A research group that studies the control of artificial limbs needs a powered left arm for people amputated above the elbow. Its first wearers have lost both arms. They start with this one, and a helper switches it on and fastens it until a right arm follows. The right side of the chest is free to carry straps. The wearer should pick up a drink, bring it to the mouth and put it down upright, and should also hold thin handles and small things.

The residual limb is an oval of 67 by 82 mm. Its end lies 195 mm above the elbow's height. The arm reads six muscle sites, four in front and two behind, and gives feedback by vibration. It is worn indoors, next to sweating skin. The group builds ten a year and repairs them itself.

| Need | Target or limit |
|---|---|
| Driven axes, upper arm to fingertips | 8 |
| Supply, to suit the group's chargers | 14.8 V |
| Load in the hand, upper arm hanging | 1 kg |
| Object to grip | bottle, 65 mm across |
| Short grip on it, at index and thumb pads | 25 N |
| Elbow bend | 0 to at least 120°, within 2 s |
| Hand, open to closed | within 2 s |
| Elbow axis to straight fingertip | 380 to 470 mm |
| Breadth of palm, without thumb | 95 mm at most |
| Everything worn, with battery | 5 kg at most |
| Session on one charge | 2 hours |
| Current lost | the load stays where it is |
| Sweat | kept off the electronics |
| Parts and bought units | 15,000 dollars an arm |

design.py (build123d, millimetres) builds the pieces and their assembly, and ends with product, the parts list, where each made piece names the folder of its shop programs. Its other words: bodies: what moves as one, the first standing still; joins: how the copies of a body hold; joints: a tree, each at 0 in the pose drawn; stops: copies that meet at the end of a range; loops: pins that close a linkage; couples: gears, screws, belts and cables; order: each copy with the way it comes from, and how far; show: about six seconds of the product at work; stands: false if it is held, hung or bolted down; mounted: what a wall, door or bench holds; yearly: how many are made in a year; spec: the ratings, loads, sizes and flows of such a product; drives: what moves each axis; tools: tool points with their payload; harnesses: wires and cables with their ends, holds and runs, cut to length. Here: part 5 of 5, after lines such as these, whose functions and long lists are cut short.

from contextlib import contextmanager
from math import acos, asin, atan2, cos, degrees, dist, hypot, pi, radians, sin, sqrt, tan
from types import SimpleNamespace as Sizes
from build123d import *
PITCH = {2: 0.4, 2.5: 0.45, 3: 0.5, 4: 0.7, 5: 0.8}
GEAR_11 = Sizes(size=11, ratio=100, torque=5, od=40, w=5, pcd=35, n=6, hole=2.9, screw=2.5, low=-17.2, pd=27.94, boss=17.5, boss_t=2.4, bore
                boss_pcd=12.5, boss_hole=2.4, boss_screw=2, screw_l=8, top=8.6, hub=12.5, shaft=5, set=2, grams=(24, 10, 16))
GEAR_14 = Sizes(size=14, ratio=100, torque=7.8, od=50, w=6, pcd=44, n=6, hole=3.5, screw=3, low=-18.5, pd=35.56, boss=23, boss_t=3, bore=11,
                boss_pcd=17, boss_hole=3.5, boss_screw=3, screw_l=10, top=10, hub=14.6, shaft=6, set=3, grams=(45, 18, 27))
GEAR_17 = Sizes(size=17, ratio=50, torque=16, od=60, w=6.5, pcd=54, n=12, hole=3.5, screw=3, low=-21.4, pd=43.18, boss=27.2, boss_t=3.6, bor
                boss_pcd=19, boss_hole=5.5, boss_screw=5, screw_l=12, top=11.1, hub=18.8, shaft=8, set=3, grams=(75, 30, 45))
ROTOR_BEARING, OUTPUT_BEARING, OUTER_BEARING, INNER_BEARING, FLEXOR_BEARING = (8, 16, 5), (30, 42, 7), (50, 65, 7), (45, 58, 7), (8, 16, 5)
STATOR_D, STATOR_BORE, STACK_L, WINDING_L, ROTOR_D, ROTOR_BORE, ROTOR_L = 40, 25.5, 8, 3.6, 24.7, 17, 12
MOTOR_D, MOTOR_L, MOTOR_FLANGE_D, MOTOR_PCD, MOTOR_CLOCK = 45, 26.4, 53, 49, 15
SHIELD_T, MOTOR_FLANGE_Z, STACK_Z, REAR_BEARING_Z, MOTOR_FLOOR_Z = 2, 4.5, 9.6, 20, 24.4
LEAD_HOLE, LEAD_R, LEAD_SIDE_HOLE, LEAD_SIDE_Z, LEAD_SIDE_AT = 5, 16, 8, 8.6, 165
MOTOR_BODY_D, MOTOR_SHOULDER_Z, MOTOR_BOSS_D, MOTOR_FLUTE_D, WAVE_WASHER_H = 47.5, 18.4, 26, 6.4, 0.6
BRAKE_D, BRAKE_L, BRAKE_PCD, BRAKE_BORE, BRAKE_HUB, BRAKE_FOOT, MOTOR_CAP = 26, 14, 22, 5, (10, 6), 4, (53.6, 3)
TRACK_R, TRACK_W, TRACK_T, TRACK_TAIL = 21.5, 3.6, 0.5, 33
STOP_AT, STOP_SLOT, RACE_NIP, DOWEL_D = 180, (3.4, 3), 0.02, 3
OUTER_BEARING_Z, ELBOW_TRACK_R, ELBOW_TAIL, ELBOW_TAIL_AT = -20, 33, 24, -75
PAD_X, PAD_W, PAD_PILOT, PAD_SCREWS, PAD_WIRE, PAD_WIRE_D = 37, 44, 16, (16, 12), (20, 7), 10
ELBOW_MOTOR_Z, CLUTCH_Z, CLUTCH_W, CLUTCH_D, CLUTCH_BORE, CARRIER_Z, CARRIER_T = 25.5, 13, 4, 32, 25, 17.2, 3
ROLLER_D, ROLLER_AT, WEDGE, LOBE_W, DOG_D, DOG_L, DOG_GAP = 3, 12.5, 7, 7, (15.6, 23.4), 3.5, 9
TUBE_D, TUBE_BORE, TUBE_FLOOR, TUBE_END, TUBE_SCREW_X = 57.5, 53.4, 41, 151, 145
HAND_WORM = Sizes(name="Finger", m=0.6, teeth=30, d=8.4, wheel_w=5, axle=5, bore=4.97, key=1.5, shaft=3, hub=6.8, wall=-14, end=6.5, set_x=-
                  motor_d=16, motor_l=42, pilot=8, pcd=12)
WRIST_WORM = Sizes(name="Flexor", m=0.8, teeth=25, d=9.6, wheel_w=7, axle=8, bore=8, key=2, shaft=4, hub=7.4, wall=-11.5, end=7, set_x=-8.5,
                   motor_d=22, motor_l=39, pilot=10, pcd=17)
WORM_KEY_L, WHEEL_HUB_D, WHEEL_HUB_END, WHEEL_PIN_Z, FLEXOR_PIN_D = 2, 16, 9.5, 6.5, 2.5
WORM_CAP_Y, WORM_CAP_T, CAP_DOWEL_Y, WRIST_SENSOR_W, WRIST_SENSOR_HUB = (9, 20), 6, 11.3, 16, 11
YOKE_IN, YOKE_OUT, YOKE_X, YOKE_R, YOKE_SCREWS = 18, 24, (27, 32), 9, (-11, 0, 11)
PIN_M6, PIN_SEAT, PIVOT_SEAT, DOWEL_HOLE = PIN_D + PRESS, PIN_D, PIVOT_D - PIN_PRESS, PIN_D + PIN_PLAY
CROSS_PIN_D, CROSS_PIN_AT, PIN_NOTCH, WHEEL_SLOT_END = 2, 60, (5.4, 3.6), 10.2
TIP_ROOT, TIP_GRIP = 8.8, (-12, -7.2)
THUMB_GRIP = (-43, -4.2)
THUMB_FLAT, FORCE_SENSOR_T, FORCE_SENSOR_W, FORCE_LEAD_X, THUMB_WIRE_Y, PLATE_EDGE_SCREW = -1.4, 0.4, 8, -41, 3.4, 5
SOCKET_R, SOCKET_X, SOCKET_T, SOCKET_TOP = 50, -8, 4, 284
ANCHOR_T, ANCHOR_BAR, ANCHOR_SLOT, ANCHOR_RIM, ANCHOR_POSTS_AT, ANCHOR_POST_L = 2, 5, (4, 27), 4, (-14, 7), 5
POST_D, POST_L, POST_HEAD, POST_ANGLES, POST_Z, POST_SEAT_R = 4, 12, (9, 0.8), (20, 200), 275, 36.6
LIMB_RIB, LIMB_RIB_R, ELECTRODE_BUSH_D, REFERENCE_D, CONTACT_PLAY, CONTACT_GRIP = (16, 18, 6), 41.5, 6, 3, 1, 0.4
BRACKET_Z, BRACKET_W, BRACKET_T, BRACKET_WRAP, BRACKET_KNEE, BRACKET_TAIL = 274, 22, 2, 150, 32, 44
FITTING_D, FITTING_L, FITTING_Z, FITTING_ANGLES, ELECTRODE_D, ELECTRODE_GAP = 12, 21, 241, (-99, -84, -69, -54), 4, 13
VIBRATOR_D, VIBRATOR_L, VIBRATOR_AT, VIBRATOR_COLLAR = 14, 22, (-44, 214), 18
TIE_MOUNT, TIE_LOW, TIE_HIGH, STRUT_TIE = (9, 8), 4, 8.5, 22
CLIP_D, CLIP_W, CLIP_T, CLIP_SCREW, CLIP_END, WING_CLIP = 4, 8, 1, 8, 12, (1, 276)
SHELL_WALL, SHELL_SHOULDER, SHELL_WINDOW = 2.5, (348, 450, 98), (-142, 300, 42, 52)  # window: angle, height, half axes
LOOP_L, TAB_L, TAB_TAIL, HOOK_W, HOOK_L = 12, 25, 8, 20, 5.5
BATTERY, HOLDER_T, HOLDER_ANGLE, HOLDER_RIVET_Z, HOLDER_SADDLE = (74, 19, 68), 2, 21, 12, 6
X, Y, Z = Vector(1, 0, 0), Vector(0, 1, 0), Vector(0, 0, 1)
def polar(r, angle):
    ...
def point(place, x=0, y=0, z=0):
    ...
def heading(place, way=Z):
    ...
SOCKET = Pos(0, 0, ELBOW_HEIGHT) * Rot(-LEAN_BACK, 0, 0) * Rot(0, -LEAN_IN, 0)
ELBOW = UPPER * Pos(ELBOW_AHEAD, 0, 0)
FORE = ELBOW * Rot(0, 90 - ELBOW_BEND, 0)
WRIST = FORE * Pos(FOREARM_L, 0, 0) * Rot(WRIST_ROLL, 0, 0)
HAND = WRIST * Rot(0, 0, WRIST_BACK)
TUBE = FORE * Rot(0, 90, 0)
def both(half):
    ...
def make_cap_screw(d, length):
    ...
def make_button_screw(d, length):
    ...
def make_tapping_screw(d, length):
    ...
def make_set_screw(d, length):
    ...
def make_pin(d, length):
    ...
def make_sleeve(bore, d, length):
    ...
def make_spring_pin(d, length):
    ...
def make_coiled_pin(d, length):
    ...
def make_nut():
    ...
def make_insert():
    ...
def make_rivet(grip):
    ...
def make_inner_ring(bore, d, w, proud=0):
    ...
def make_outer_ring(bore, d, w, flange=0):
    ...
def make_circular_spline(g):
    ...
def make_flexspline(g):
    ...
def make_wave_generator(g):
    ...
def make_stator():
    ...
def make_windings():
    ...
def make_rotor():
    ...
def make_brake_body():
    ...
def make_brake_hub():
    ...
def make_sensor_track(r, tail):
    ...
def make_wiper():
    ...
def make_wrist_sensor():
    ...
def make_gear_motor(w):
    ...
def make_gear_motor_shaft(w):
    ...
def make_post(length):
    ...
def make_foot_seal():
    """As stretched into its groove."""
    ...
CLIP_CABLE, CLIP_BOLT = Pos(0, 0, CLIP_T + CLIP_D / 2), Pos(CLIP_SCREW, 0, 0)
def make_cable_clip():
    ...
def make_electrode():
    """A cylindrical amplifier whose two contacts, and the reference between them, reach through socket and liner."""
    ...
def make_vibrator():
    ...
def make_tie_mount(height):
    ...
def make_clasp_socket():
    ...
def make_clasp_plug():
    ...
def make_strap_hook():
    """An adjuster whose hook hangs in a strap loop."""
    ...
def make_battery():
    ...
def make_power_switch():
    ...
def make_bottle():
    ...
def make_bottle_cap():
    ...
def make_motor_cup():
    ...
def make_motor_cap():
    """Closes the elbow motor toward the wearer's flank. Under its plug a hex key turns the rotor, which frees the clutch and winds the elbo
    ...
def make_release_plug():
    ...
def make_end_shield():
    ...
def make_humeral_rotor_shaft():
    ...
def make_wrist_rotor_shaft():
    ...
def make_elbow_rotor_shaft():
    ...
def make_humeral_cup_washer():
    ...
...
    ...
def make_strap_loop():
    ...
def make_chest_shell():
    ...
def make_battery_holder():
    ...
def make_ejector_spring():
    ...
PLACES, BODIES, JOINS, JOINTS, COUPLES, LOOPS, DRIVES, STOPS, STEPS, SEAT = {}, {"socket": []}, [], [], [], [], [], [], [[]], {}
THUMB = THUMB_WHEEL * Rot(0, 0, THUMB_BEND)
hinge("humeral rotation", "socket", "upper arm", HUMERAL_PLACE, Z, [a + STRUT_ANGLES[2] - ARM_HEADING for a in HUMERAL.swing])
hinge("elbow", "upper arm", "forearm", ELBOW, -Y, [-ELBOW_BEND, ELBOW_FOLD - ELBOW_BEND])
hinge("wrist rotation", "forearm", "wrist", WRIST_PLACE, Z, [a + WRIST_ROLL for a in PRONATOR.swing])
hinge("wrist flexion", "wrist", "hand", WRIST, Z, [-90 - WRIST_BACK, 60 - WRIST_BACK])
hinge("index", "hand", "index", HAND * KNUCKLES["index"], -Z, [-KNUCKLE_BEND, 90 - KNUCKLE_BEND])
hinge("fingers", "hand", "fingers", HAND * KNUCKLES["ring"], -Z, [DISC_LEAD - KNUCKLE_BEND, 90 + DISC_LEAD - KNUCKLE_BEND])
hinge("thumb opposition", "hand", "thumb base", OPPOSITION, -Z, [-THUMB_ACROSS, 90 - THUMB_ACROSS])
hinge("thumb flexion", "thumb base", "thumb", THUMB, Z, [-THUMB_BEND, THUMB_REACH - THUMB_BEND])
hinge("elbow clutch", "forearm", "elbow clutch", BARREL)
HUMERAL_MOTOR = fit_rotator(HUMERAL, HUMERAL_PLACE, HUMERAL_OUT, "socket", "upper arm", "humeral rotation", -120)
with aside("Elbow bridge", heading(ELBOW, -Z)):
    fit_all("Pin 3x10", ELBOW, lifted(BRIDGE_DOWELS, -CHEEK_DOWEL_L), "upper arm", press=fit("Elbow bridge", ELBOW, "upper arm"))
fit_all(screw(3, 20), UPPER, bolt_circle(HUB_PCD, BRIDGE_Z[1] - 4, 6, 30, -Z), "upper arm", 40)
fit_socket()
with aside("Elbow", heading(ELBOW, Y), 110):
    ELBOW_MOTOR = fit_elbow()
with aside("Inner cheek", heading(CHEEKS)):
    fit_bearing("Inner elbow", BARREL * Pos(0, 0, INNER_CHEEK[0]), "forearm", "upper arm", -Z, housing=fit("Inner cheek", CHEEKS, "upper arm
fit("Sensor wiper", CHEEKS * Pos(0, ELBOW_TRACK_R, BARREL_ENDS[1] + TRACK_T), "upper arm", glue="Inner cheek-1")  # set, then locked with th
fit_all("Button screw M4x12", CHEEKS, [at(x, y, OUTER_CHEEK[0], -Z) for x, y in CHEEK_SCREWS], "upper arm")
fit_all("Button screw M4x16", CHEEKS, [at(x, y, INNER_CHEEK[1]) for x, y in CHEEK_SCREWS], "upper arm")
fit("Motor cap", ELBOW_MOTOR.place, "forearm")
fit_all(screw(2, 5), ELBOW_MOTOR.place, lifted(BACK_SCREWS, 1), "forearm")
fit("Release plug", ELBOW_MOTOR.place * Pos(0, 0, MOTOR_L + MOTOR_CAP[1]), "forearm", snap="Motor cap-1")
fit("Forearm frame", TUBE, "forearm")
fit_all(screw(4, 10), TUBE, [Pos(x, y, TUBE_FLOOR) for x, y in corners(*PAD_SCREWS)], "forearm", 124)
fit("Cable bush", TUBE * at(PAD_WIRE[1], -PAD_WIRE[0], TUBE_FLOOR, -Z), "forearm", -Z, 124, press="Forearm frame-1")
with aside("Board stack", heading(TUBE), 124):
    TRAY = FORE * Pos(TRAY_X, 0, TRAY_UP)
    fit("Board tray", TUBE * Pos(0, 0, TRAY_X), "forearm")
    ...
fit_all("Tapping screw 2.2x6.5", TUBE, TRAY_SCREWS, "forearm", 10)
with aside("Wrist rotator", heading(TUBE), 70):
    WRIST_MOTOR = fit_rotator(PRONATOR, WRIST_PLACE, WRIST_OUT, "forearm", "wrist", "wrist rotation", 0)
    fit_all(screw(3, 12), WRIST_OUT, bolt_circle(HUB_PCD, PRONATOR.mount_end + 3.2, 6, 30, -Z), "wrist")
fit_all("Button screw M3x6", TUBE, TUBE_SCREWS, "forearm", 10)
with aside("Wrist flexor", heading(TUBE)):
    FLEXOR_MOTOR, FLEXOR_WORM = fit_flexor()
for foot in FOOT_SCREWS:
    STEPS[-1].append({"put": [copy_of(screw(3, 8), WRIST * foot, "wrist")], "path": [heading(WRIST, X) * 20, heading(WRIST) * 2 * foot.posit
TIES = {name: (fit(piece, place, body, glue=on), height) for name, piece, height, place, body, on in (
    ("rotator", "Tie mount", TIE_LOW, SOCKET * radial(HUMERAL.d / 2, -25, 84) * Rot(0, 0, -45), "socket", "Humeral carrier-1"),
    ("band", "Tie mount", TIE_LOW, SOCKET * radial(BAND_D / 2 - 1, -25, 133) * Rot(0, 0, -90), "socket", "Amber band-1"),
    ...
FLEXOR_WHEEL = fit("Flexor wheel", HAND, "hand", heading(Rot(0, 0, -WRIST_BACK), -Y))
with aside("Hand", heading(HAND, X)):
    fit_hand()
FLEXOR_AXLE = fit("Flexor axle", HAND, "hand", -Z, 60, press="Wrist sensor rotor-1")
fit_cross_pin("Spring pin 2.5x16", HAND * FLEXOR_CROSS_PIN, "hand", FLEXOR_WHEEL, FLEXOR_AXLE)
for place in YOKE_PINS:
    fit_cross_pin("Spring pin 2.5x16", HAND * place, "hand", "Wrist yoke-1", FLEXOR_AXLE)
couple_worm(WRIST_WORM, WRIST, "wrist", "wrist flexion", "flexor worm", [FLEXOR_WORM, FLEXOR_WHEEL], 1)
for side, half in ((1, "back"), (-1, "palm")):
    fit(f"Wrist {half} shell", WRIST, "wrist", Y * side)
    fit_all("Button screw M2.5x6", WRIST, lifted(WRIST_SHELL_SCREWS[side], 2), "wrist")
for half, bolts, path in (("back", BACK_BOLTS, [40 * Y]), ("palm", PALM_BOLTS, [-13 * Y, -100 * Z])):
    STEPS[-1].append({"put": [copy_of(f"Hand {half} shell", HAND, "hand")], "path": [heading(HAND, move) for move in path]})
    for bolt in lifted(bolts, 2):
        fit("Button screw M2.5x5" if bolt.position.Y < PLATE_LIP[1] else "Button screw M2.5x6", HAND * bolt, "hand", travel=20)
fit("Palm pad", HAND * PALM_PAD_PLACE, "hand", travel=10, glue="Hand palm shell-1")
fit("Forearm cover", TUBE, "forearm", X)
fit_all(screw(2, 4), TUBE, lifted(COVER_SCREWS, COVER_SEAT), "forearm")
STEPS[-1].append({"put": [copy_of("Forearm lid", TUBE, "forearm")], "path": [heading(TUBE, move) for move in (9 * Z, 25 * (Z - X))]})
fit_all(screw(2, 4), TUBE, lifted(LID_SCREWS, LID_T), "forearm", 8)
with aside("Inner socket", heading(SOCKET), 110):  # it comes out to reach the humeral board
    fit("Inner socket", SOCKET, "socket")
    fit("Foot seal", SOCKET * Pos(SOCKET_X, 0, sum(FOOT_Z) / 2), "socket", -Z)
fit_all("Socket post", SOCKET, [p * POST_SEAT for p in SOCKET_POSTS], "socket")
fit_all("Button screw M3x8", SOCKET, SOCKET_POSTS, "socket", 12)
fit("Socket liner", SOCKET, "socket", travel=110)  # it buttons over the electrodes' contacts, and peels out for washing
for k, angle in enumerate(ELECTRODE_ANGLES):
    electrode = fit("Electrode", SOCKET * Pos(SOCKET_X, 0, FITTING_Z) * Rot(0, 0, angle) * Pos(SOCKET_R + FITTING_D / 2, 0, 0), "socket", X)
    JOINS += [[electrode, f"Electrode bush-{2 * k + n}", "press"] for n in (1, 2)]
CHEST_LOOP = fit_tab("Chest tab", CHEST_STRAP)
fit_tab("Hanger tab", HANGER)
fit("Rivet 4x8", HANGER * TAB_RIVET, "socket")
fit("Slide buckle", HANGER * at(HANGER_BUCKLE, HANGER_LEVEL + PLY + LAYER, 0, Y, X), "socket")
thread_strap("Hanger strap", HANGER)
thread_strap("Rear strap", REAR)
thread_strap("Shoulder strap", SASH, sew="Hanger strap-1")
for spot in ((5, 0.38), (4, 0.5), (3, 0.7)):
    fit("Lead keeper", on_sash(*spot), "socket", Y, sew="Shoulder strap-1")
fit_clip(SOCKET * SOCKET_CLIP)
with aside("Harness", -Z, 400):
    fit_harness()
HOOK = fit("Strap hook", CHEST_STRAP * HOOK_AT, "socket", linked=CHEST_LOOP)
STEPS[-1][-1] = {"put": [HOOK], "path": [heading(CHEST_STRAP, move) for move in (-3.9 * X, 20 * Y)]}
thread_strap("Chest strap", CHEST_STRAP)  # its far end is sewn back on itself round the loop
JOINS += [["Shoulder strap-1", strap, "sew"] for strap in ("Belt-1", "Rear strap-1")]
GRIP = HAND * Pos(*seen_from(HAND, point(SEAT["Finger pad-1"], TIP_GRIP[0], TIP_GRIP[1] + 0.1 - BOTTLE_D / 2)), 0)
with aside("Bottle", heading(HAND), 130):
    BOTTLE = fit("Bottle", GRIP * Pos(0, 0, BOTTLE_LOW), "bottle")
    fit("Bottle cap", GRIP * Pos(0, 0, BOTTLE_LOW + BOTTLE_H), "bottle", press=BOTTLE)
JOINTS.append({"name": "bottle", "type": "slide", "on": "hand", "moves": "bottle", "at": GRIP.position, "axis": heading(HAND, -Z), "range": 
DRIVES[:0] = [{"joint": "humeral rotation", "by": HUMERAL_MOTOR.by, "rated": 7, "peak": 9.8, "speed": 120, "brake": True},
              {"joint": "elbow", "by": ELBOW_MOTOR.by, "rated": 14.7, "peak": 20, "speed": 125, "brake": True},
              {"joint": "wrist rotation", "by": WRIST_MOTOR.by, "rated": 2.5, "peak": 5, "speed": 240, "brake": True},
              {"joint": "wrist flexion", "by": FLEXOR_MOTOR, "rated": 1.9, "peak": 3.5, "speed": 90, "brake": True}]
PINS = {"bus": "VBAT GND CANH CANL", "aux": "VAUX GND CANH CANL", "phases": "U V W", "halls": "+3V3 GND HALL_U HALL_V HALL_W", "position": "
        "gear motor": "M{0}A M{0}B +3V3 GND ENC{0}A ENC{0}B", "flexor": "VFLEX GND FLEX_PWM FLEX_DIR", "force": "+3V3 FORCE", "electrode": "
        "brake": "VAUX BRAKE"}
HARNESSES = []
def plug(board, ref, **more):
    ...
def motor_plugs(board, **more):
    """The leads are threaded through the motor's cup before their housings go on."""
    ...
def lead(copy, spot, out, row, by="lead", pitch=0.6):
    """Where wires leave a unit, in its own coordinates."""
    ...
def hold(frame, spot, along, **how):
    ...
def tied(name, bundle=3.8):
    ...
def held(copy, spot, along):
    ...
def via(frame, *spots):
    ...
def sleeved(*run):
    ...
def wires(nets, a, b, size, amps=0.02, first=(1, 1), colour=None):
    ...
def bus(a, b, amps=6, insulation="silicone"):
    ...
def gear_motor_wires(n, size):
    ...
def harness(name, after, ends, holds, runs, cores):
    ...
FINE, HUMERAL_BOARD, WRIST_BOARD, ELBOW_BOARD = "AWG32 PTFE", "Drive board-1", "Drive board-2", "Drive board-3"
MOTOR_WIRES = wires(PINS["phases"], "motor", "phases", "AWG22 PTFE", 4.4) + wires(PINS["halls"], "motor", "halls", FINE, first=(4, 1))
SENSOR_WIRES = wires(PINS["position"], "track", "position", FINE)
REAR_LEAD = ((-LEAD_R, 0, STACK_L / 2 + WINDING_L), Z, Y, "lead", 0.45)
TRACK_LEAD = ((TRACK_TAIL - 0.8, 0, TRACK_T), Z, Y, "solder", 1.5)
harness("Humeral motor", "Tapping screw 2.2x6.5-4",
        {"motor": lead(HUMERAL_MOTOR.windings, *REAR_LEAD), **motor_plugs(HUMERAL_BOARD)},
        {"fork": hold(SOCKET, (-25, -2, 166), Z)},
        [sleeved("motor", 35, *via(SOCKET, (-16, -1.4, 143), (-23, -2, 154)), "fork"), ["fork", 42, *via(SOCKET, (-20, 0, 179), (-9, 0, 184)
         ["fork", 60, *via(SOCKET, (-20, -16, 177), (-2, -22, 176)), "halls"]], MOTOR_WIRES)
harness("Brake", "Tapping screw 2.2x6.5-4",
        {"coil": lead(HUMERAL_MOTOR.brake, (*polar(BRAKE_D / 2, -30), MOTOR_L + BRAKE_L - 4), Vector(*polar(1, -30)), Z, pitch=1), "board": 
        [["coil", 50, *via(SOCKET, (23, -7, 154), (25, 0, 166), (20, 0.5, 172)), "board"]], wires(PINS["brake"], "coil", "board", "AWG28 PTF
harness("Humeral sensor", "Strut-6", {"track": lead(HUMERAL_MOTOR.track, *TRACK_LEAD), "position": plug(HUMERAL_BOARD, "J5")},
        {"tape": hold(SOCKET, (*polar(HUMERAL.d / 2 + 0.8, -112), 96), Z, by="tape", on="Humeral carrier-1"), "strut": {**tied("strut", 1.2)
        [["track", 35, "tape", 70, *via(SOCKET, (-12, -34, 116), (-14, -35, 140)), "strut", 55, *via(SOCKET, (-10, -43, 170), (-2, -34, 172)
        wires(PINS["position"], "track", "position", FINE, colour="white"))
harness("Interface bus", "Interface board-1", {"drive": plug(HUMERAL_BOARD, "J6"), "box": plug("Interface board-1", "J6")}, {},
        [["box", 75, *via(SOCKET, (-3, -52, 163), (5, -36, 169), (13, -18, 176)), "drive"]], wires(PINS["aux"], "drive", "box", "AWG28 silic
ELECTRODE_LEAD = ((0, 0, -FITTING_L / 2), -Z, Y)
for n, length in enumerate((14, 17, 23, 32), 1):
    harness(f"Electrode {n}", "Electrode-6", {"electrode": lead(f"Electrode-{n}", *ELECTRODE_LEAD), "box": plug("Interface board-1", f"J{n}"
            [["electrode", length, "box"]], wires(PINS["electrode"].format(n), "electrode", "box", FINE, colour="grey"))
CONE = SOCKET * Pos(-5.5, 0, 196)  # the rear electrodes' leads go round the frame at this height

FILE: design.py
harness("Rear electrodes", "Electrode-6",
        {"outer": lead("Electrode-5", *ELECTRODE_LEAD), "inner": lead("Electrode-6", *ELECTRODE_LEAD), "box": plug("Interface board-1", "J7")},
        {name: hold(CONE, polar(45.7, a), polar(1, a - 90), by="tape", on="Socket frame-1") for name, a in (("back", 62), ("side", 15), ("front", -35))},
        [["outer", 55, *via(CONE, (*polar(50, 84), 10)), "back"], ["inner", 75, *via(CONE, (*polar(51, 110), 12), polar(47, 85)), "back"],
         ["back", 40, *via(CONE, polar(46.5, 38)), "side", 45, *via(CONE, polar(46.5, -10)), "front", 45, *via(SOCKET, (23, -42, 197), (20, -55, 202)), "box"]],
        [core for n, end, pin in ((5, "outer", 1), (6, "inner", 4)) for core in wires(PINS["electrode"].format(n), end, "box", FINE, first=(1, pin), colour="grey")])
harness("Vibrator", "Interface board-1", {"vibrator": lead("Vibrator-1", (0, 0, -VIBRATOR_L / 2), -Z, X, pitch=1), "box": plug("Interface board-1", "J5")}, {},
        [["vibrator", 70, *via(SOCKET, (33, -44, 180), (27, -55, 174), (24, -59, 185)), "box"]], wires(PINS["vibrator"], "vibrator", "box", "AWG28 silicone", 0.05, colour="white"))
# The elbow's track comes with its leads. They and the motor's are drawn through the barrel while it is open, and get their housings once the boards are in.
BOARDS_IN = "Tapping screw 2.2x6.5-8"
harness("Elbow motor", ELBOW_MOTOR.track,
        {"motor": lead(ELBOW_MOTOR.windings, (*polar(STATOR_D / 2 - 1.5, -LEAD_SIDE_AT), STACK_Z + STACK_L / 2 - LEAD_SIDE_Z + 0.3), Vector(*polar(1, -LEAD_SIDE_AT)), Y, pitch=0.45),
         **motor_plugs(ELBOW_BOARD, after=BOARDS_IN)},
        {"fork": hold(FORE, (48, -17, -13), (1, 0.4, -0.9))},
        [["motor", 35, *via(FORE, (35, -20, -6)), "fork"], ["fork", 33, *via(FORE, (57, -7, -26)), "phases"], ["fork", 19, *via(FORE, (54, -15, -19)), "halls"]], MOTOR_WIRES)
harness("Elbow sensor", ELBOW_MOTOR.track,
        {"track": lead(ELBOW_MOTOR.track, (ELBOW_TAIL + 3, 0, 0), -Z, X, pitch=1.5), "position": plug(ELBOW_BOARD, "J5", fitted_in_place=True, after=BOARDS_IN)}, {},
        [["track", 85, *via(FORE, (14, -27, -24), (25, -24, -13), (36, -22, -9), (48, -20, -11), (60, -19, -19)), "position"]], SENSOR_WIRES)
harness("Wrist motor", "@Wrist rotator",
        {"motor": lead(WRIST_MOTOR.windings, *REAR_LEAD), **motor_plugs(WRIST_BOARD)},
        {"fork": hold(FORE, (77, 0, 20), (-1, 0, 0.8))},
        [sleeved("motor", 31, *via(FORE, (94, 0, 17)), "fork"), ["fork", 20, *via(FORE, (69, 0, 25)), "phases"], ["fork", 34, *via(FORE, (70, 4, 22), (60, 10, 19)), "halls"]], MOTOR_WIRES)
harness("Wrist sensor", "@Wrist rotator", {"track": lead(WRIST_MOTOR.track, *TRACK_LEAD), "position": plug(WRIST_BOARD, "J5")},
        {"tape": hold(TUBE, (*polar(TUBE_D / 2 + 0.8, 168), 136), -Z, by="tape", on="Forearm frame-1")},
        [["track", 43, *via(FORE, (154, 5, 30.5)), "tape", 84, *via(FORE, (122, 6.5, 29), (100, 8.5, 28.5), (92, 12, 19), (74, 17.5, 16)), "position"]], SENSOR_WIRES)
harness("Wrist brake", "@Wrist rotator",
        {"coil": lead(WRIST_MOTOR.brake, (*polar(BRAKE_D / 2, -30), MOTOR_L + BRAKE_L - 4), Vector(*polar(1, -30)), Z, pitch=1), "board": plug(WRIST_BOARD, "J7")}, {},
        [["coil", 72, *via(FORE, (87, -18.5, 5), (79, -18, 16), (68, -17, 20), (54, -9, 19), (49, -2, 16)), "board"]], wires(PINS["brake"], "coil", "board", "AWG28 PTFE", 0.15))
harness("Elbow bus", "Tall tie mount-1", {"socket": plug(HUMERAL_BOARD, "J1"), "forearm": plug(WRIST_BOARD, "J1")}, {name: tied(name) for name in ("band", "rotator", "elbow")},
        [["socket", 100, *via(SOCKET, (0, -11, 184), (22, -12, 179), (37, -17, 165)), "band", 54, *via(SOCKET, (30, -21, 112)), "rotator"],
         {"via": ["rotator", 210, *via(ELBOW, (-48, 45, 52), (-54, 47, 21), (-14, 48, 10), (20, 45, 22)), "elbow"], "cover": "twisted"},
         ["elbow", 64, *via(FORE, (62, 24, 20), (64, 16, 24)), "forearm"]], bus("socket", "forearm"))
harness("Board link", BOARDS_IN, {"upper": plug(WRIST_BOARD, "J2"), "lower": plug(ELBOW_BOARD, "J1")}, {},
        [["upper", 85, *via(FORE, (78, -9, 24.5), (84.5, -9, 14), (84.5, -9, -16), (78, -9, -27)), "lower"]], bus("upper", "lower", insulation="PTFE"))
harness("Hand bus", "Spring pin 2.5x16-3",
        {"forearm": plug(ELBOW_BOARD, "J2"), "hand": plug("Hand board-1", "J1", out=heading(HAND, Y)), "wrist": plug("Hand board-1", "J2"),
         "flexor": lead(FLEXOR_MOTOR[0], (-WRIST_WORM.motor_d / 2, 0, 6 - WRIST_WORM.motor_l), -X, Y, pitch=1), "track": lead("Wrist sensor-1", (-3, -WRIST_SENSOR_W / 2, 1.5), -Y, X, "solder", 2)},
        {"tube": tied("forearm"), "ring": tied("wrist"), "frame": tied("flexor", 4.8), "fork": hold(WRIST, (-38, -14, -15), -Z),
         "yoke": hold(HAND, (21, 2, -YOKE_OUT - 2.5), (1, 0.1, 0), tie="Wrist yoke-1"), "palm": hold(HAND, (34, 7.5, -26.8), (1, 0.8, 0))},
        [["forearm", 95, *via(FORE, (78, 9, -27), (84.5, 9, -16), (84.5, 11, 14), (87, 19, 23)), "tube"],
         {"via": ["tube", 175, *via(FORE, (105, 34, -23), (119, 28, -53), (147, 15, -68), (166, 2, -55)), "ring"], "cover": "twisted"},
         ["ring", 31, "frame", 52, *via(WRIST, (-3, 8, -28)), "yoke", 14.4, "palm"], ["palm", 28, *via(HAND, (43, 15, -27)), "hand"], ["palm", 24, *via(HAND, (39, 17, -21)), "wrist"],
         ["flexor", 33, *via(WRIST, (-45, -12, -3)), "fork"], ["track", 50, *via(WRIST, (-9, -16, -7), (-22, -17, -4), (-34, -15, -7)), "fork"],
         ["fork", 27, *via(WRIST, (-36, -7, -23)), "frame"]],
        bus("forearm", "hand", 5.5) + wires("VFLEX GND", "flexor", "wrist", "AWG26 silicone", 1.5) + wires("FLEX_PWM FLEX_DIR", "flexor", "wrist", "AWG30 silicone", first=(3, 3))
        + wires(PINS["position"], "track", "wrist", "AWG30 silicone", first=(1, 5)))
GEAR_MOTOR_LEAD = ((0, 0, -HAND_WORM.motor_l), -Z, Y)
for n, (name, motor, length, spots) in enumerate((("Index", 3, 50, [(33, 10, 21), (33, 15, 6), (42, 16, -2)]), ("Fingers", 4, 50, [(34, 8, 3), (41, 11, -8), (54, 16, -7)]),
                                                  ("Opposition", 2, 45, [(50, -8, -35), (56, 6, -34.5), (62, 14, -31)])), 1):
    harness(f"{name} motor", "Hand board-1", {"motor": lead(f"Finger gear motor-{motor}", *GEAR_MOTOR_LEAD), "hand": plug("Hand board-1", f"J{n + 2}", keyed="by a numbered sleeve")}, {},
            [["motor", length, *via(HAND, *spots), "hand"]], gear_motor_wires(n, "AWG30 PTFE"))
harness("Thumb", "Hand board-1", {"motor": lead("Finger gear motor-1", *GEAR_MOTOR_LEAD), "force": lead("Force sensor-1", (FORCE_LEAD_X, THUMB_FLAT, 0), Y, Z, "solder", 1.2),
                                  "hand": plug("Hand board-1", "J6", fitted_in_place=True)},
        {"fork": hold(THUMB, (-33, 3.1, 0), X), "shell": hold(SEAT["Thumb cable grip-1"], (0, 0, 1.5), Z, by="Thumb cable grip-1"),
         "deck": tied("palm", 2.7)},
        [["motor", 45, *via(THUMB, (-65, 8, 0), (-58, 3.1, 0)), "fork"], ["force", 11, "fork"],
         ["fork", 14, "shell", 120, *via(HAND, (50, -62, 4), (56, -46, 5), (62, -30, 8), (64, -17, 6)), "deck", 75, *via(HAND, (66, -5, -34), (68, 7, -34), (71, 16, -24)), "hand"]],
        gear_motor_wires(4, "AWG30 silicone") + wires(PINS["force"], "force", "hand", "AWG30 silicone", first=(1, 7)))
# The battery's lead follows belt and shoulder strap, and crosses to the socket next to the shoulder's centre. Keeper and clip lie 88 and 72 from that centre,
# so no turn of the upper arm takes up the 185 between them.
KEEPER_EYE = (TAB_L - 3, LAYER + FOLD / 2, 0)
harness("Battery lead", "Power switch-1",
        {"pack": {**lead("Battery-1", (-24, 0, BATTERY[2]), Z, X, "XT30"), "after": "@Harness"}, "switch": lead("Power switch-1", (0, 0, -12), -Z, X, "spade 4.8", 7),
         "socket": plug(HUMERAL_BOARD, "J2", keyed="not needed: both bus sockets are wired alike")},
        {**{name: held(f"Lead keeper-{n}", KEEPER_EYE, Z) for n, name in enumerate(("back", "blade", "shoulder", "belt"), 1)},
         "holder": held("Cable clip-2", CLIP_CABLE.position, Y), "wing": held("Cable clip-1", CLIP_CABLE.position, -Y),
         "frame": {**tied("socket", CLIP_D), "after": "Tall tie mount-1"}, "fork": hold(SOCKET, (-3, 27, 180), -Y)},
        [{"via": ["pack", 80, *via(HOLDER, (-38, 15, 62)), "holder", 65, "belt", 85, "back", 145, "blade", 140, *via(SASH, (196, 68, 20)), "shoulder",
                  185, *via(SASH, (128, 70, 28), (136, 56, 42), (172, 42, 53), (161, 26, 66), (130, 32, 54)), "wing", 52, "frame", 65, *via(SOCKET, (-1, 43, 181)), "fork"], "cover": "braid"},
         ["fork", 40, *via(SOCKET, (-1, 12, 179), (3, 5, 178)), "switch"], ["fork", 27, *via(SOCKET, (-7, 14, 183)), "socket"]],
        [["PACK", "pack.1", "switch.1", "AWG20 silicone red", 6], ["VBAT", "switch.2", "socket.1", "AWG20 silicone red", 6], ["GND", "pack.2", "socket.2", "AWG20 silicone black", 6]])


# ---- Pieces
def made(material, finish, *names, **more):
    return {name: {"folder": name.lower().replace(" ", "_"), "material": material, "finish": finish, **more} for name in names}


def unit(sold_as, material, finish, grams, **more):
    return {"bought": sold_as, "material": material, "finish": finish, "grams": grams, **more}


def thread(d, a, b, male=False):
    return {"male": male, "d": d, "pitch": PITCH[d], "from": a, "to": b}


PIECES = {
    **made("aluminium 7075-T6", "aluminium", "Motor cup", "End shield", "Humeral rotor shaft", "Wrist rotor shaft", "Elbow rotor shaft", "Humeral carrier", "Wrist carrier",
           "Clamp ring", "Humeral hub", "Wrist hub", "Humeral mount", "Wrist mount", "Socket adapter", "Elbow barrel", "Clutch housing", "Planet carrier", "Forearm frame",
           "Flexor frame", "Worm cap", "Palm frame", "Knuckle plate", "Thumb plate", "Opposition plate", "Worm knuckle", "Plain knuckle"),
    **made("aluminium 7075-T6", "#161616 anodised", "Outer cheek", "Inner cheek", "Elbow bridge", "Wrist yoke", "Finger first phalanx", "Little finger first phalanx",
           "Finger second phalanx", "Little finger second phalanx", "Thumb base"),
    **made("aluminium 5052-H32", "aluminium", "Strut", "Socket bracket", "Bracket bar", "Drilled strip"),
    **made("stainless steel 304", "stainless steel", "Humeral cup washer", "Wrist cup washer", "Elbow cup washer", "Slide buckle", "Strap loop", "Strap anchor", "Ejector spring"),
    **made("stainless steel 430", "stainless steel", "Carrier shim", "Hub shim"),
    **made("stainless spring steel 301", "stainless steel", "Finger first link", "Finger second link", "Little finger first link", "Little finger second link"),
    **made("stainless steel 420", "stainless steel", "Short axle", "Long axle", "Flexor axle"),
    **made("spring steel", "blackened steel", "Finger spring"),
    **made("case-hardening steel 16MnCr5", "steel", "Finger worm", "Flexor worm"),
    **made("alloy steel 42CrMo4", "steel", "Sun gear", "Ring gear"),
    **made("bearing steel 100Cr6", "steel", "Clutch ring", "Clutch cam"),
    **made("phosphor bronze", "bronze", "Finger worm bush", "Flexor worm bush", "Knuckle bush", "Finger wheel", "Flexor wheel", "Drive disc", "Planet gear"),
    **made("PA12", "black plastic", "Forearm cover", "Hand back shell", "Hand palm shell", "Finger tip", "Little finger tip", "Thumb shell", "Board tray", "Battery holder", "Motor cap"),
    **made("PA12", "#151c17 plastic", "Wrist back shell", "Wrist palm shell"),
    **made("PA12", "#1e1a1a plastic", "Socket frame"),
    **made("PA12", "#8a7570 plastic", "Inner socket"),
    **made("PA12", "#3a3836 plastic", "Interface box", "Interface lid"),
    **made("PA12", "#465054 plastic", "Chest shell"),
    **made("PA12", "white plastic", "White chain"),
    **made("resin", "#b8922a plastic", "Amber band"),
    **made("resin", "clear", "Forearm lid"),
    **made("rubber EPDM", "#4d8fbe rubber", "Blue pad"),
    **made("rubber NBR", "black rubber", "Finger pad", "Thumb pad", "Palm pad"),
    **made("foam", "black rubber", "Flank pad"),
    **made("fabric", "black fabric", "Lead keeper", "Hanger strap", "Chest strap", "Shoulder strap", "Rear strap", "Strap tab", "Belt", "Belt tab", "Drop strap"),
    **made("FR4", "green plastic", "Drive board", "Hand board", "Interface board"),
    "Rotator sensor track": unit("membrane potentiometer, ring 43 mm, 10k", "PET", "black plastic", 1),
    "Elbow sensor track": unit("membrane potentiometer, ring 66 mm, 10k, with leads", "PET", "black plastic", 1),
    "Sensor wiper": unit("sprung wiper M3 for membrane potentiometers", "stainless steel", "steel", 0.2, threads=[thread(3, (0, 0, 5), (0, 0, 1), True)]),
    "Wrist sensor": unit("hollow-shaft potentiometer 8 mm, 10k", "PBT", "green plastic", 1),
    "Wrist sensor rotor": unit("hollow-shaft potentiometer 8 mm, 10k", "acetal", "white plastic", 0.2),
    "Shaft washer": unit("washer 2.7 x 10 x 0.8", "stainless steel", "steel", 0.5),
    "Wave washer": unit("wave spring washer for a 16 mm bearing, 1.5 free, 25 N at 0.6", "spring steel", "blackened steel", 0.1, flexible=True),
    "Cam spacer": unit("spacer ring 8 x 10.4 x 1.8", "steel", "steel", 0.5),
    "Clutch roller": unit("hardened roller 3 x 4", "bearing steel", "steel", 0.2),
    "Roller spring": unit("silicone tube 2.5 x 1.5, 4 long", "silicone", "red rubber", 0.01),
    "Coiled pin 2x10": unit("coiled spring pin ISO 8748 2 x 10, heavy duty", "spring steel", "blackened steel", 0.18),
    "Coiled pin 3x8": unit("coiled spring pin ISO 8748 3 x 8, heavy duty", "spring steel", "blackened steel", 0.32),
    "Cable bush": unit("rubber grommet sleeve 8 x 10 x 10", "rubber NBR", "black rubber", 0.3),
    "Release plug": unit("rubber blanking plug for a 5 mm hole in a 3 mm wall", "rubber EPDM", "black rubber", 0.15),
    "Motor lead bush": unit("rubber grommet sleeve 6.4 x 8 x 2.5", "rubber NBR", "black rubber", 0.06),
    "Electrode": unit("EMG electrode with amplifier 12 x 21, 3.3 V", "stainless steel", "stainless steel", 7),
    "Electrode bush": unit("EPDM tube 7 x 4.6, 4 long", "rubber EPDM", "black rubber", 0.1),
    **{name: unit(f"binding screw post M3, barrel 4 x {length}, head 9", "stainless steel", "stainless steel", grams, threads=[thread(3, (0, 0, -length), (0, 0, POST_HEAD[1]))])
       for name, length, grams in (("Socket post", POST_L, 0.9), ("Anchor post", ANCHOR_POST_L, 0.6))},
    "Foot seal": {"bought": "ORING 66x2"},
    "Cable clip": unit("nylon P-clip 4 mm, 8 wide, M3, black", "PA6", "black plastic", 0.3, flexible=True),
    "Thumb cable grip": unit("rubber sleeve 2.5 x 5 x 3", "rubber NBR", "black rubber", 0.05),
    "Force sensor": unit("force sensing resistor, strip 8 wide, with solder tabs", "PET", "black plastic", 0.2),
    "Vibrator": unit("feedback vibrator 14 x 22, 12 to 18 V, 50 mA", "ABS", "#3d55b5 plastic", 8),
    "Tie mount": unit("adhesive cable tie mount 9 x 8", "PA6", "black plastic", 0.3),
    "White tie mount": unit("adhesive cable tie mount 9 x 8, natural", "PA6", "white plastic", 0.3),
    "Tall tie mount": unit("adhesive cable tie stand-off 9 x 8 x 8.5", "PA6", "black plastic", 0.6),
    "Battery": unit("lithium-ion pack 4S 14.8 V 3 Ah 15 A, with protection, thermistor and a 6.3 A time-lag fuse in a holder", "lithium-ion cells", "black plastic", 205),
    "Power switch": {"bought": "SWITCH rocker"},
    "Socket liner": unit("silicone liner for the upper arm, 2 mm, trimmed and punched", "silicone", "#b9a59c rubber", 45),
    "Strap hook": unit("hook buckle with adjuster for 25 mm webbing", "stainless steel", "stainless steel", 6),
    "Belt buckle socket": unit("side-release buckle 50 mm, acetal, black", "acetal", "black plastic", 12.2),
    "Belt buckle plug": unit("side-release buckle 50 mm, acetal, black", "acetal", "black plastic", 10.8),
    "Bottle": unit("drink bottle 500 ml", "HDPE", "white plastic", 30, prop=True),
    "Bottle cap": unit("cap of the drink bottle", "PP", "#6f3a9c plastic", 5, prop=True),
    "Insert": {"bought": "INSERT M3x4"},
    "Nut M2": {"bought": "ISO4032 M2"},
}
for part, stuff, finish, grams in (("Stator", "laminated silicon steel", "steel", 29.5), ("Windings", "copper, potted", "copper", 31.5), ("Rotor", "steel ring with neodymium magnets", "nickel", 22.4)):
    PIECES[part] = unit("frameless torque motor 40 x 8, bore 17, 0.1 N m, wound for 14.8 V 4.4 A 5000 rpm, Hall sensors", stuff, finish, grams)
for part, grams in (("Brake body", 29), ("Brake hub", 3)):
    PIECES[part] = unit("spring-applied holding brake 26 x 14, bore 5, 0.06 N m, released by 12 to 17 V at 0.15 A", "steel", "steel", grams)
for joint, g in (("Humeral", GEAR_14), ("Elbow", GEAR_17), ("Wrist", GEAR_11)):
    sold_as, height = f"strain wave reducer, cup component set {g.size}, {g.ratio} to 1, {g.torque} N m", (g.w + g.top) / 2
    PIECES[f"{joint} circular spline"] = unit(sold_as, "cast iron", "grey steel", g.grams[0])
    PIECES[f"{joint} flexspline"] = unit(sold_as, "alloy steel", "bright steel", g.grams[1])
    PIECES[f"{joint} wave generator"] = unit(sold_as, "bearing steel", "bright steel", g.grams[2], threads=[thread(g.set, (g.shaft / 2, 0, height), (g.hub / 2, 0, height))])
for kind, sold_as, grams in (("Rotor", "shielded ball bearing 688ZZ 8 x 16 x 5", 4), ("Output", "angular contact ball bearing 71806, 30 x 42 x 7, 25 degrees, sealed, matched back to back", 25),
                             ("Outer elbow", "thin section bearing 50 x 65 x 7, shielded, C3, 6.1 kN", 50), ("Inner elbow", "thin section bearing 45 x 58 x 7, shielded, C3, 5 kN", 38),
                             ("Flexor", "flanged ball bearing F688ZZ 8 x 16 x 5, extended inner ring", 4.5)):
    PIECES[f"{kind} bearing inner ring"] = unit(sold_as, "bearing steel", "ground steel", 0.4 * grams)
    PIECES[f"{kind} bearing outer ring"] = unit(sold_as, "bearing steel", "ground steel", 0.6 * grams)
for w, sold_as, grams in ((HAND_WORM, "coreless planetary gear motor 16 mm, 35 to 1, 15 V, 360 rpm and 0.14 N m at 0.6 A, encoder", 38),
                          (WRIST_WORM, "brushless planetary gear motor 22 mm with built-in driver, 15 V, 375 rpm, 0.2 N m", 78)):
    PIECES[f"{w.name} gear motor"] = unit(sold_as, "steel", "steel", grams, threads=[thread(2, (0, y, 0), (0, y, -4)) for y in both(w.pcd / 2)])
    PIECES[f"{w.name} gear motor shaft"] = unit(sold_as, "hardened steel", "steel", w.shaft ** 2 / 10)
STANDARDS = {"Cap screw": "ISO4762", "Button screw": "ISO7380", "Set screw": "ISO4026", "Tapping screw": "TAPPING", "Rivet": "RIVET"}
for name in PLACES:
    kind, _, size = name.rpartition(" ")
    if kind in STANDARDS:
        bright = name.startswith(("Button screw M3", "Rivet"))  # these lie next to the skin
        PIECES[name] = {"bought": f"{STANDARDS[kind]} {size}", **({"finish": "stainless steel"} if bright else {})}
    elif kind == "Spring pin":
        d, length = size.split("x")
        PIECES[name] = unit(f"slotted spring pin ISO 8752 {d} x {length}, heavy duty", "spring steel", "blackened steel", round(0.004 * float(d) ** 2 * float(length), 2))
    elif kind == "Pin":
        d, length = size.split("x")
        PIECES[name] = unit(f"hardened dowel pin {d} m6 x {length}, steel, ISO 8734", "hardened steel", "ground steel", round(0.0062 * float(d) ** 2 * float(length), 2))

def copies(name, piece):
    return [place * piece for place in PLACES[name]]


if __name__ == "__main__":
    assembly = Compound(children=[
        *copies("Humeral carrier", make_humeral_carrier()),  # Humeral carrier
        *copies("Humeral hub", make_humeral_hub()),  # Humeral hub
        *copies("Output bearing inner ring", make_inner_ring(*OUTPUT_BEARING)),  # Output bearing inner ring
        *copies("Output bearing outer ring", make_outer_ring(*OUTPUT_BEARING)),  # Output bearing outer ring
        *copies("Carrier shim", make_carrier_shim()),  # Carrier shim
        *copies("Hub shim", make_hub_shim()),  # Hub shim
        *copies("Clamp ring", make_clamp_ring()),  # Clamp ring
        *copies("Pin 3x8", make_pin(3, 8)),  # Pin 3x8
        *copies("Cap screw M2.5x6", make_cap_screw(2.5, 6)),  # Cap screw M2.5x6
        *copies("Rotator sensor track", make_sensor_track(TRACK_R, TRACK_TAIL)),  # Rotator sensor track
        *copies("Humeral flexspline", make_flexspline(GEAR_14)),  # Humeral flexspline
        *copies("Humeral cup washer", make_humeral_cup_washer()),  # Humeral cup washer
        *copies("Cap screw M3x10", make_cap_screw(3, 10)),  # Cap screw M3x10
        *copies("Humeral circular spline", make_circular_spline(GEAR_14)),  # Humeral circular spline
        *copies("Socket adapter", make_socket_adapter()),  # Socket adapter
        *copies("Cap screw M3x14", make_cap_screw(3, 14)),  # Cap screw M3x14
        *copies("Motor cup", make_motor_cup()),  # Motor cup
        *copies("Stator", make_stator()),  # Stator
        *copies("Windings", make_windings()),  # Windings
        *copies("Wave washer", make_sleeve(13.2, ROTOR_BEARING[1] - 0.2, WAVE_WASHER_H + 0.2)),  # Wave washer
        *copies("Humeral rotor shaft", make_humeral_rotor_shaft()),  # Humeral rotor shaft
        *copies("Rotor", make_rotor()),  # Rotor
        *copies("Rotor bearing inner ring", make_inner_ring(*ROTOR_BEARING)),  # Rotor bearing inner ring
        *copies("Rotor bearing outer ring", make_outer_ring(*ROTOR_BEARING)),  # Rotor bearing outer ring
        *copies("End shield", make_end_shield()),  # End shield
        *copies("Humeral wave generator", make_wave_generator(GEAR_14)),  # Humeral wave generator
        *copies("Set screw M3x4", make_set_screw(3, 4)),  # Set screw M3x4
        *copies("Shaft washer", make_sleeve(2.7, 10, 0.8)),  # Shaft washer
        *copies("Cap screw M2x10", make_cap_screw(2, 10)),  # Cap screw M2x10
        *copies("Brake body", make_brake_body()),  # Brake body
        *copies("Brake hub", make_brake_hub()),  # Brake hub
        *copies("Humeral mount", make_humeral_mount()),  # Humeral mount
        *copies("Sensor wiper", make_wiper()),  # Sensor wiper
        *copies("Elbow bridge", make_elbow_bridge()),  # Elbow bridge
        *copies("Cap screw M3x20", make_cap_screw(3, 20)),  # Cap screw M3x20
        *copies("Amber band", make_amber_band()),  # Amber band
        *copies("Socket frame", make_socket_frame()),  # Socket frame
        *copies("Insert", make_insert()),  # Insert
        *copies("Electrode bush", make_sleeve(ELECTRODE_D - 0.4, ELECTRODE_BUSH_D, SOCKET_T)),  # Electrode bush
        *copies("Drive board", make_drive_board()),  # Drive board
        *copies("Tapping screw 2.2x6.5", make_tapping_screw(2.2, 6.5)),  # Tapping screw 2.2x6.5
        *copies("Strut", make_strut()),  # Strut
        *copies("Button screw M3x6", make_button_screw(3, 6)),  # Button screw M3x6
        *copies("Socket bracket", make_socket_bracket()),  # Socket bracket
        *copies("Drilled strip", make_drilled_strip()),  # Drilled strip
        *copies("Button screw M3x5", make_button_screw(3, 5)),  # Button screw M3x5
        *copies("Bracket bar", make_bracket_bar()),  # Bracket bar
        *copies("Blue pad", make_blue_pad()),  # Blue pad
        *copies("White chain", make_white_chain()),  # White chain
        *copies("Vibrator", make_vibrator()),  # Vibrator
        *copies("Interface box", make_interface_box()),  # Interface box
        *copies("Interface board", make_interface_board()),  # Interface board
        *copies("Interface lid", make_interface_lid()),  # Interface lid
        *copies("Tapping screw 2.2x13", make_tapping_screw(2.2, 13)),  # Tapping screw 2.2x13
        *copies("Elbow barrel", make_elbow_barrel()),  # Elbow barrel
        *copies("Outer elbow bearing inner ring", make_inner_ring(*OUTER_BEARING)),  # Outer elbow bearing inner ring
        *copies("Outer elbow bearing outer ring", make_outer_ring(*OUTER_BEARING)),  # Outer elbow bearing outer ring
        *copies("Outer cheek", make_outer_cheek()),  # Outer cheek
        *copies("Elbow flexspline", make_flexspline(GEAR_17)),  # Elbow flexspline
        *copies("Elbow cup washer", make_elbow_cup_washer()),  # Elbow cup washer
        *copies("Cap screw M5x12", make_cap_screw(5, 12)),  # Cap screw M5x12
        *copies("Coiled pin 3x8", make_coiled_pin(DOWEL_D, 8)),  # Coiled pin 3x8
        *copies("Elbow circular spline", make_circular_spline(GEAR_17)),  # Elbow circular spline
        *copies("Clutch housing", make_clutch_housing()),  # Clutch housing
        *copies("Clutch ring", make_clutch_ring()),  # Clutch ring
        *copies("Clutch cam", make_clutch_cam()),  # Clutch cam
        *copies("Cam spacer", make_sleeve(8.05, 10.4, 1.8)),  # Cam spacer
        *copies("Elbow wave generator", make_wave_generator(GEAR_17)),  # Elbow wave generator
        *copies("Clutch roller", make_pin(ROLLER_D, CLUTCH_W)),  # Clutch roller
        *copies("Roller spring", make_sleeve(1.5, 2.5, CLUTCH_W)),  # Roller spring
        *copies("Planet carrier", make_planet_carrier()),  # Planet carrier
        *copies("Pin 3x10", make_pin(3, 10)),  # Pin 3x10
        *copies("Ring gear", make_ring_gear()),  # Ring gear
        *copies("Planet gear", make_planet_gear()),  # Planet gear
        *copies("Cap screw M3x16", make_cap_screw(3, 16)),  # Cap screw M3x16
        *copies("Motor lead bush", make_sleeve(6.4, LEAD_SIDE_HOLE, 2.5)),  # Motor lead bush
        *copies("Elbow rotor shaft", make_elbow_rotor_shaft()),  # Elbow rotor shaft
        *copies("Sun gear", make_sun_gear()),  # Sun gear
        *copies("Elbow sensor track", make_sensor_track(ELBOW_TRACK_R, ELBOW_TAIL)),  # Elbow sensor track
        *copies("Motor cap", make_motor_cap()),  # Motor cap
        *copies("Release plug", make_release_plug()),  # Release plug
        *copies("Inner elbow bearing inner ring", make_inner_ring(*INNER_BEARING)),  # Inner elbow bearing inner ring
        *copies("Inner elbow bearing outer ring", make_outer_ring(*INNER_BEARING)),  # Inner elbow bearing outer ring
        *copies("Inner cheek", make_inner_cheek()),  # Inner cheek
        *copies("Button screw M4x12", make_button_screw(4, 12)),  # Button screw M4x12
        *copies("Button screw M4x16", make_button_screw(4, 16)),  # Button screw M4x16
        *copies("Forearm frame", make_forearm_frame()),  # Forearm frame
        *copies("Cap screw M4x10", make_cap_screw(4, 10)),  # Cap screw M4x10
        *copies("Cable bush", make_sleeve(8, PAD_WIRE_D, 10)),  # Cable bush
        *copies("Board tray", make_board_tray()),  # Board tray
        *copies("Cap screw M2x14", make_cap_screw(2, 14)),  # Cap screw M2x14
        *copies("Nut M2", make_nut()),  # Nut M2
        *copies("Wrist carrier", make_wrist_carrier()),  # Wrist carrier
        *copies("Wrist hub", make_wrist_hub()),  # Wrist hub
        *copies("Wrist flexspline", make_flexspline(GEAR_11)),  # Wrist flexspline
        *copies("Wrist cup washer", make_wrist_cup_washer()),  # Wrist cup washer
        *copies("Cap screw M2x8", make_cap_screw(2, 8)),  # Cap screw M2x8
        *copies("Wrist circular spline", make_circular_spline(GEAR_11)),  # Wrist circular spline
        *copies("Cap screw M2.5x10", make_cap_screw(2.5, 10)),  # Cap screw M2.5x10
        *copies("Wrist rotor shaft", make_wrist_rotor_shaft()),  # Wrist rotor shaft
        *copies("Wrist wave generator", make_wave_generator(GEAR_11)),  # Wrist wave generator
        *copies("Set screw M2x4", make_set_screw(2, 4)),  # Set screw M2x4
        *copies("Wrist mount", make_wrist_mount()),  # Wrist mount
        *copies("Cap screw M3x12", make_cap_screw(3, 12)),  # Cap screw M3x12
        *copies("Flexor frame", make_flexor_frame()),  # Flexor frame
        *copies("Flexor worm bush", make_flexor_worm_bush()),  # Flexor worm bush
        *copies("Flexor gear motor", make_gear_motor(WRIST_WORM)),  # Flexor gear motor
        *copies("Flexor gear motor shaft", make_gear_motor_shaft(WRIST_WORM)),  # Flexor gear motor shaft
        *copies("Cap screw M2x5", make_cap_screw(2, 5)),  # Cap screw M2x5
        *copies("Flexor worm", make_flexor_worm()),  # Flexor worm
        *copies("Set screw M2x2", make_set_screw(2, 2)),  # Set screw M2x2
        *copies("Pin 2x6", make_pin(PIN_M6, 6)),  # Pin 2x6
        *copies("Worm cap", make_worm_cap()),  # Worm cap
        *copies("Flexor bearing inner ring", make_inner_ring(*FLEXOR_BEARING, 0.45)),  # Flexor bearing inner ring
        *copies("Flexor bearing outer ring", make_outer_ring(*FLEXOR_BEARING, 1)),  # Flexor bearing outer ring
        *copies("Wrist sensor", make_wrist_sensor()),  # Wrist sensor
        *copies("Wrist sensor rotor", make_sleeve(WRIST_WORM.axle - 0.04, WRIST_SENSOR_HUB, 3)),  # Wrist sensor rotor
        *copies("Cap screw M3x8", make_cap_screw(3, 8)),  # Cap screw M3x8
        *copies("Tie mount", make_tie_mount(TIE_LOW)),  # Tie mount
        *copies("White tie mount", make_tie_mount(TIE_LOW)),  # White tie mount
        *copies("Tall tie mount", make_tie_mount(TIE_HIGH)),  # Tall tie mount
        *copies("Flexor wheel", make_flexor_wheel()),  # Flexor wheel
        *copies("Palm frame", make_palm_frame()),  # Palm frame
        *copies("Thumb base", make_thumb_base()),  # Thumb base
        *copies("Finger wheel", make_finger_wheel()),  # Finger wheel
        *copies("Pin 2x8", make_pin(PIN_M6, 8)),  # Pin 2x8
        *copies("Thumb plate", make_thumb_plate()),  # Thumb plate
        *copies("Finger worm bush", make_finger_worm_bush()),  # Finger worm bush
        *copies("Finger gear motor", make_gear_motor(HAND_WORM)),  # Finger gear motor
        *copies("Finger gear motor shaft", make_gear_motor_shaft(HAND_WORM)),  # Finger gear motor shaft
        *copies("Worm knuckle", make_worm_knuckle()),  # Worm knuckle
        *copies("Knuckle bush", make_knuckle_bush()),  # Knuckle bush
        *copies("Finger worm", make_finger_worm()),  # Finger worm
        *copies("Thumb shell", make_thumb_shell()),  # Thumb shell
        *copies("Cap screw M2x6", make_cap_screw(2, 6)),  # Cap screw M2x6
        *copies("Thumb cable grip", make_sleeve(2.5, 5, 3)),  # Thumb cable grip
        *copies("Force sensor", make_force_sensor()),  # Force sensor
        *copies("Thumb pad", make_thumb_pad()),  # Thumb pad
        *copies("Short axle", make_short_axle()),  # Short axle
        *copies("Opposition plate", make_opposition_plate()),  # Opposition plate
        *copies("Button screw M3x8", make_button_screw(3, 8)),  # Button screw M3x8
        *copies("Knuckle plate", make_knuckle_plate()),  # Knuckle plate
        *copies("Finger first phalanx", make_finger_first_phalanx()),  # Finger first phalanx
        *copies("Finger second link", make_finger_second_link()),  # Finger second link
        *copies("Finger tip", make_finger_tip()),  # Finger tip
        *copies("Pin 2x10", make_pin(PIN_M6, 10)),  # Pin 2x10
        *copies("Finger pad", make_finger_pad()),  # Finger pad
        *copies("Finger second phalanx", make_finger_second_phalanx()),  # Finger second phalanx
        *copies("Finger first link", make_finger_first_link()),  # Finger first link
        *copies("Pin 2.5x16", make_pin(2.5, 16)),  # Pin 2.5x16
        *copies("Pin 2.5x5", make_pin(2.5, 5)),  # Pin 2.5x5
        *copies("Plain knuckle", make_plain_knuckle()),  # Plain knuckle
        *copies("Finger spring", make_finger_spring()),  # Finger spring
        *copies("Drive disc", make_drive_disc()),  # Drive disc
        *copies("Little finger first phalanx", make_little_finger_first_phalanx()),  # Little finger first phalanx
        *copies("Little finger second link", make_little_finger_second_link()),  # Little finger second link
        *copies("Little finger tip", make_little_finger_tip()),  # Little finger tip
        *copies("Little finger second phalanx", make_little_finger_second_phalanx()),  # Little finger second phalanx
        *copies("Little finger first link", make_little_finger_first_link()),  # Little finger first link
        *copies("Long axle", make_long_axle()),  # Long axle
        *copies("Coiled pin 2x10", make_coiled_pin(CROSS_PIN_D, 10)),  # Coiled pin 2x10
        *copies("Button screw M3x10", make_button_screw(3, 10)),  # Button screw M3x10
        *copies("Wrist yoke", make_wrist_yoke()),  # Wrist yoke
        *copies("Hand board", make_hand_board()),  # Hand board
        *copies("Flexor axle", make_flexor_axle()),  # Flexor axle
        *copies("Spring pin 2.5x16", make_spring_pin(FLEXOR_PIN_D, 16)),  # Spring pin 2.5x16
        *copies("Wrist back shell", make_wrist_back_shell()),  # Wrist back shell
        *copies("Button screw M2.5x6", make_button_screw(2.5, 6)),  # Button screw M2.5x6
        *copies("Wrist palm shell", make_wrist_palm_shell()),  # Wrist palm shell
        *copies("Hand back shell", make_hand_back_shell()),  # Hand back shell
        *copies("Hand palm shell", make_hand_palm_shell()),  # Hand palm shell
        *copies("Button screw M2.5x5", make_button_screw(2.5, 5)),  # Button screw M2.5x5
        *copies("Palm pad", make_palm_pad()),  # Palm pad
        *copies("Forearm cover", make_forearm_cover()),  # Forearm cover
        *copies("Cap screw M2x4", make_cap_screw(2, 4)),  # Cap screw M2x4
        *copies("Forearm lid", make_forearm_lid()),  # Forearm lid
        *copies("Inner socket", make_inner_socket()),  # Inner socket
        *copies("Foot seal", make_foot_seal()),  # Foot seal
        *copies("Socket post", make_post(POST_L)),  # Socket post
        *copies("Anchor post", make_post(ANCHOR_POST_L)),  # Anchor post
        *copies("Strap anchor", make_strap_anchor()),  # Strap anchor
        *copies("Cable clip", make_cable_clip()),  # Cable clip
        *copies("Socket liner", make_socket_liner()),  # Socket liner
        *copies("Electrode", make_electrode()),  # Electrode
        *copies("Chest strap", make_chest_strap()),  # Chest strap
        *copies("Hanger strap", make_hanger_strap()),  # Hanger strap
        *copies("Slide buckle", make_slide_buckle()),  # Slide buckle
        *copies("Strap loop", make_strap_loop()),  # Strap loop
        *copies("Strap tab", make_strap_tab()),  # Strap tab
        *copies("Rivet 4x8", make_rivet(2 * DOUBLED + BRACKET_T)),  # Rivet 4x8
        *copies("Rear strap", make_rear_strap()),  # Rear strap
        *copies("Shoulder strap", make_shoulder_strap()),  # Shoulder strap
        *copies("Chest shell", make_chest_shell()),  # Chest shell
        *copies("Belt buckle socket", make_clasp_socket()),  # Belt buckle socket
        *copies("Belt buckle plug", make_clasp_plug()),  # Belt buckle plug
        *copies("Belt tab", make_belt_tab()),  # Belt tab
        *copies("Rivet 4x5.5", make_rivet(DOUBLED + SHELL_WALL)),  # Rivet 4x5.5
        *copies("Belt", make_belt()),  # Belt
        *copies("Rivet 4x4", make_rivet(4)),  # Rivet 4x4
        *copies("Battery holder", make_battery_holder()),  # Battery holder
        *copies("Rivet 4x3.5", make_rivet(3.5)),  # Rivet 4x3.5
        *copies("Flank pad", make_flank_pad()),  # Flank pad
        *copies("Lead keeper", make_lead_keeper()),  # Lead keeper
        *copies("Ejector spring", make_ejector_spring()),  # Ejector spring
        *copies("Power switch", make_power_switch()),  # Power switch
        *copies("Battery", make_battery()),  # Battery
        *copies("Drop strap", make_drop_strap()),  # Drop strap
        *copies("Strap hook", make_strap_hook()),  # Strap hook
        *copies("Bottle", make_bottle()),  # Bottle
        *copies("Bottle cap", make_bottle_cap()),  # Bottle cap
    ])

product = {
    "name": "Powered above-elbow prosthetic arm, left, with socket and harness",
    "yearly": 10,
    "pieces": {name: PIECES[name] for name in PLACES},
    "bodies": BODIES,
    "joins": JOINS,
    "joints": JOINTS,
    "stops": STOPS,
    "loops": LOOPS,
    "couples": COUPLES,
    "drives": DRIVES,
    "tools": [{"on": "Knuckle plate-1", "at": GRIP.position, "payload_kg": 1}],
    "harnesses": HARNESSES,
    "order": STEPS[0],
    "show": [{"move": {"elbow": -55, "humeral rotation": 35, "wrist flexion": 15}, "seconds": 1.3},
             {"move": {"index": -30, "fingers": -30, "thumb flexion": -30}, "seconds": 0.6},
             {"move": {"thumb opposition": -50}, "seconds": 0.6},
             {"move": {"thumb opposition": 0}, "seconds": 0.6},
             {"move": {"index": 0, "fingers": 0, "thumb flexion": 0}, "seconds": 0.6},
             {"move": {"elbow": 0, "humeral rotation": 0, "wrist flexion": 0}, "seconds": 1.3},
             {"move": {"wrist rotation": -30, "wrist flexion": -10}, "seconds": 0.8},
             {"move": {"wrist rotation": 0, "wrist flexion": 0}, "seconds": 0.6}],
    "stands": False,
    "mounted": ["Inner socket-1"],  # the wearer carries it by the socket and by the straps
    "spec": {"grams": 4350, "volts": 14.8,
             "loads": [{"on": pad, "newtons": 25, "way": heading(SEAT[pad], Y), "at": point(SEAT[pad], *spot)} for pad, spot in (("Finger pad-1", TIP_GRIP), ("Thumb pad-1", THUMB_GRIP))]},
}
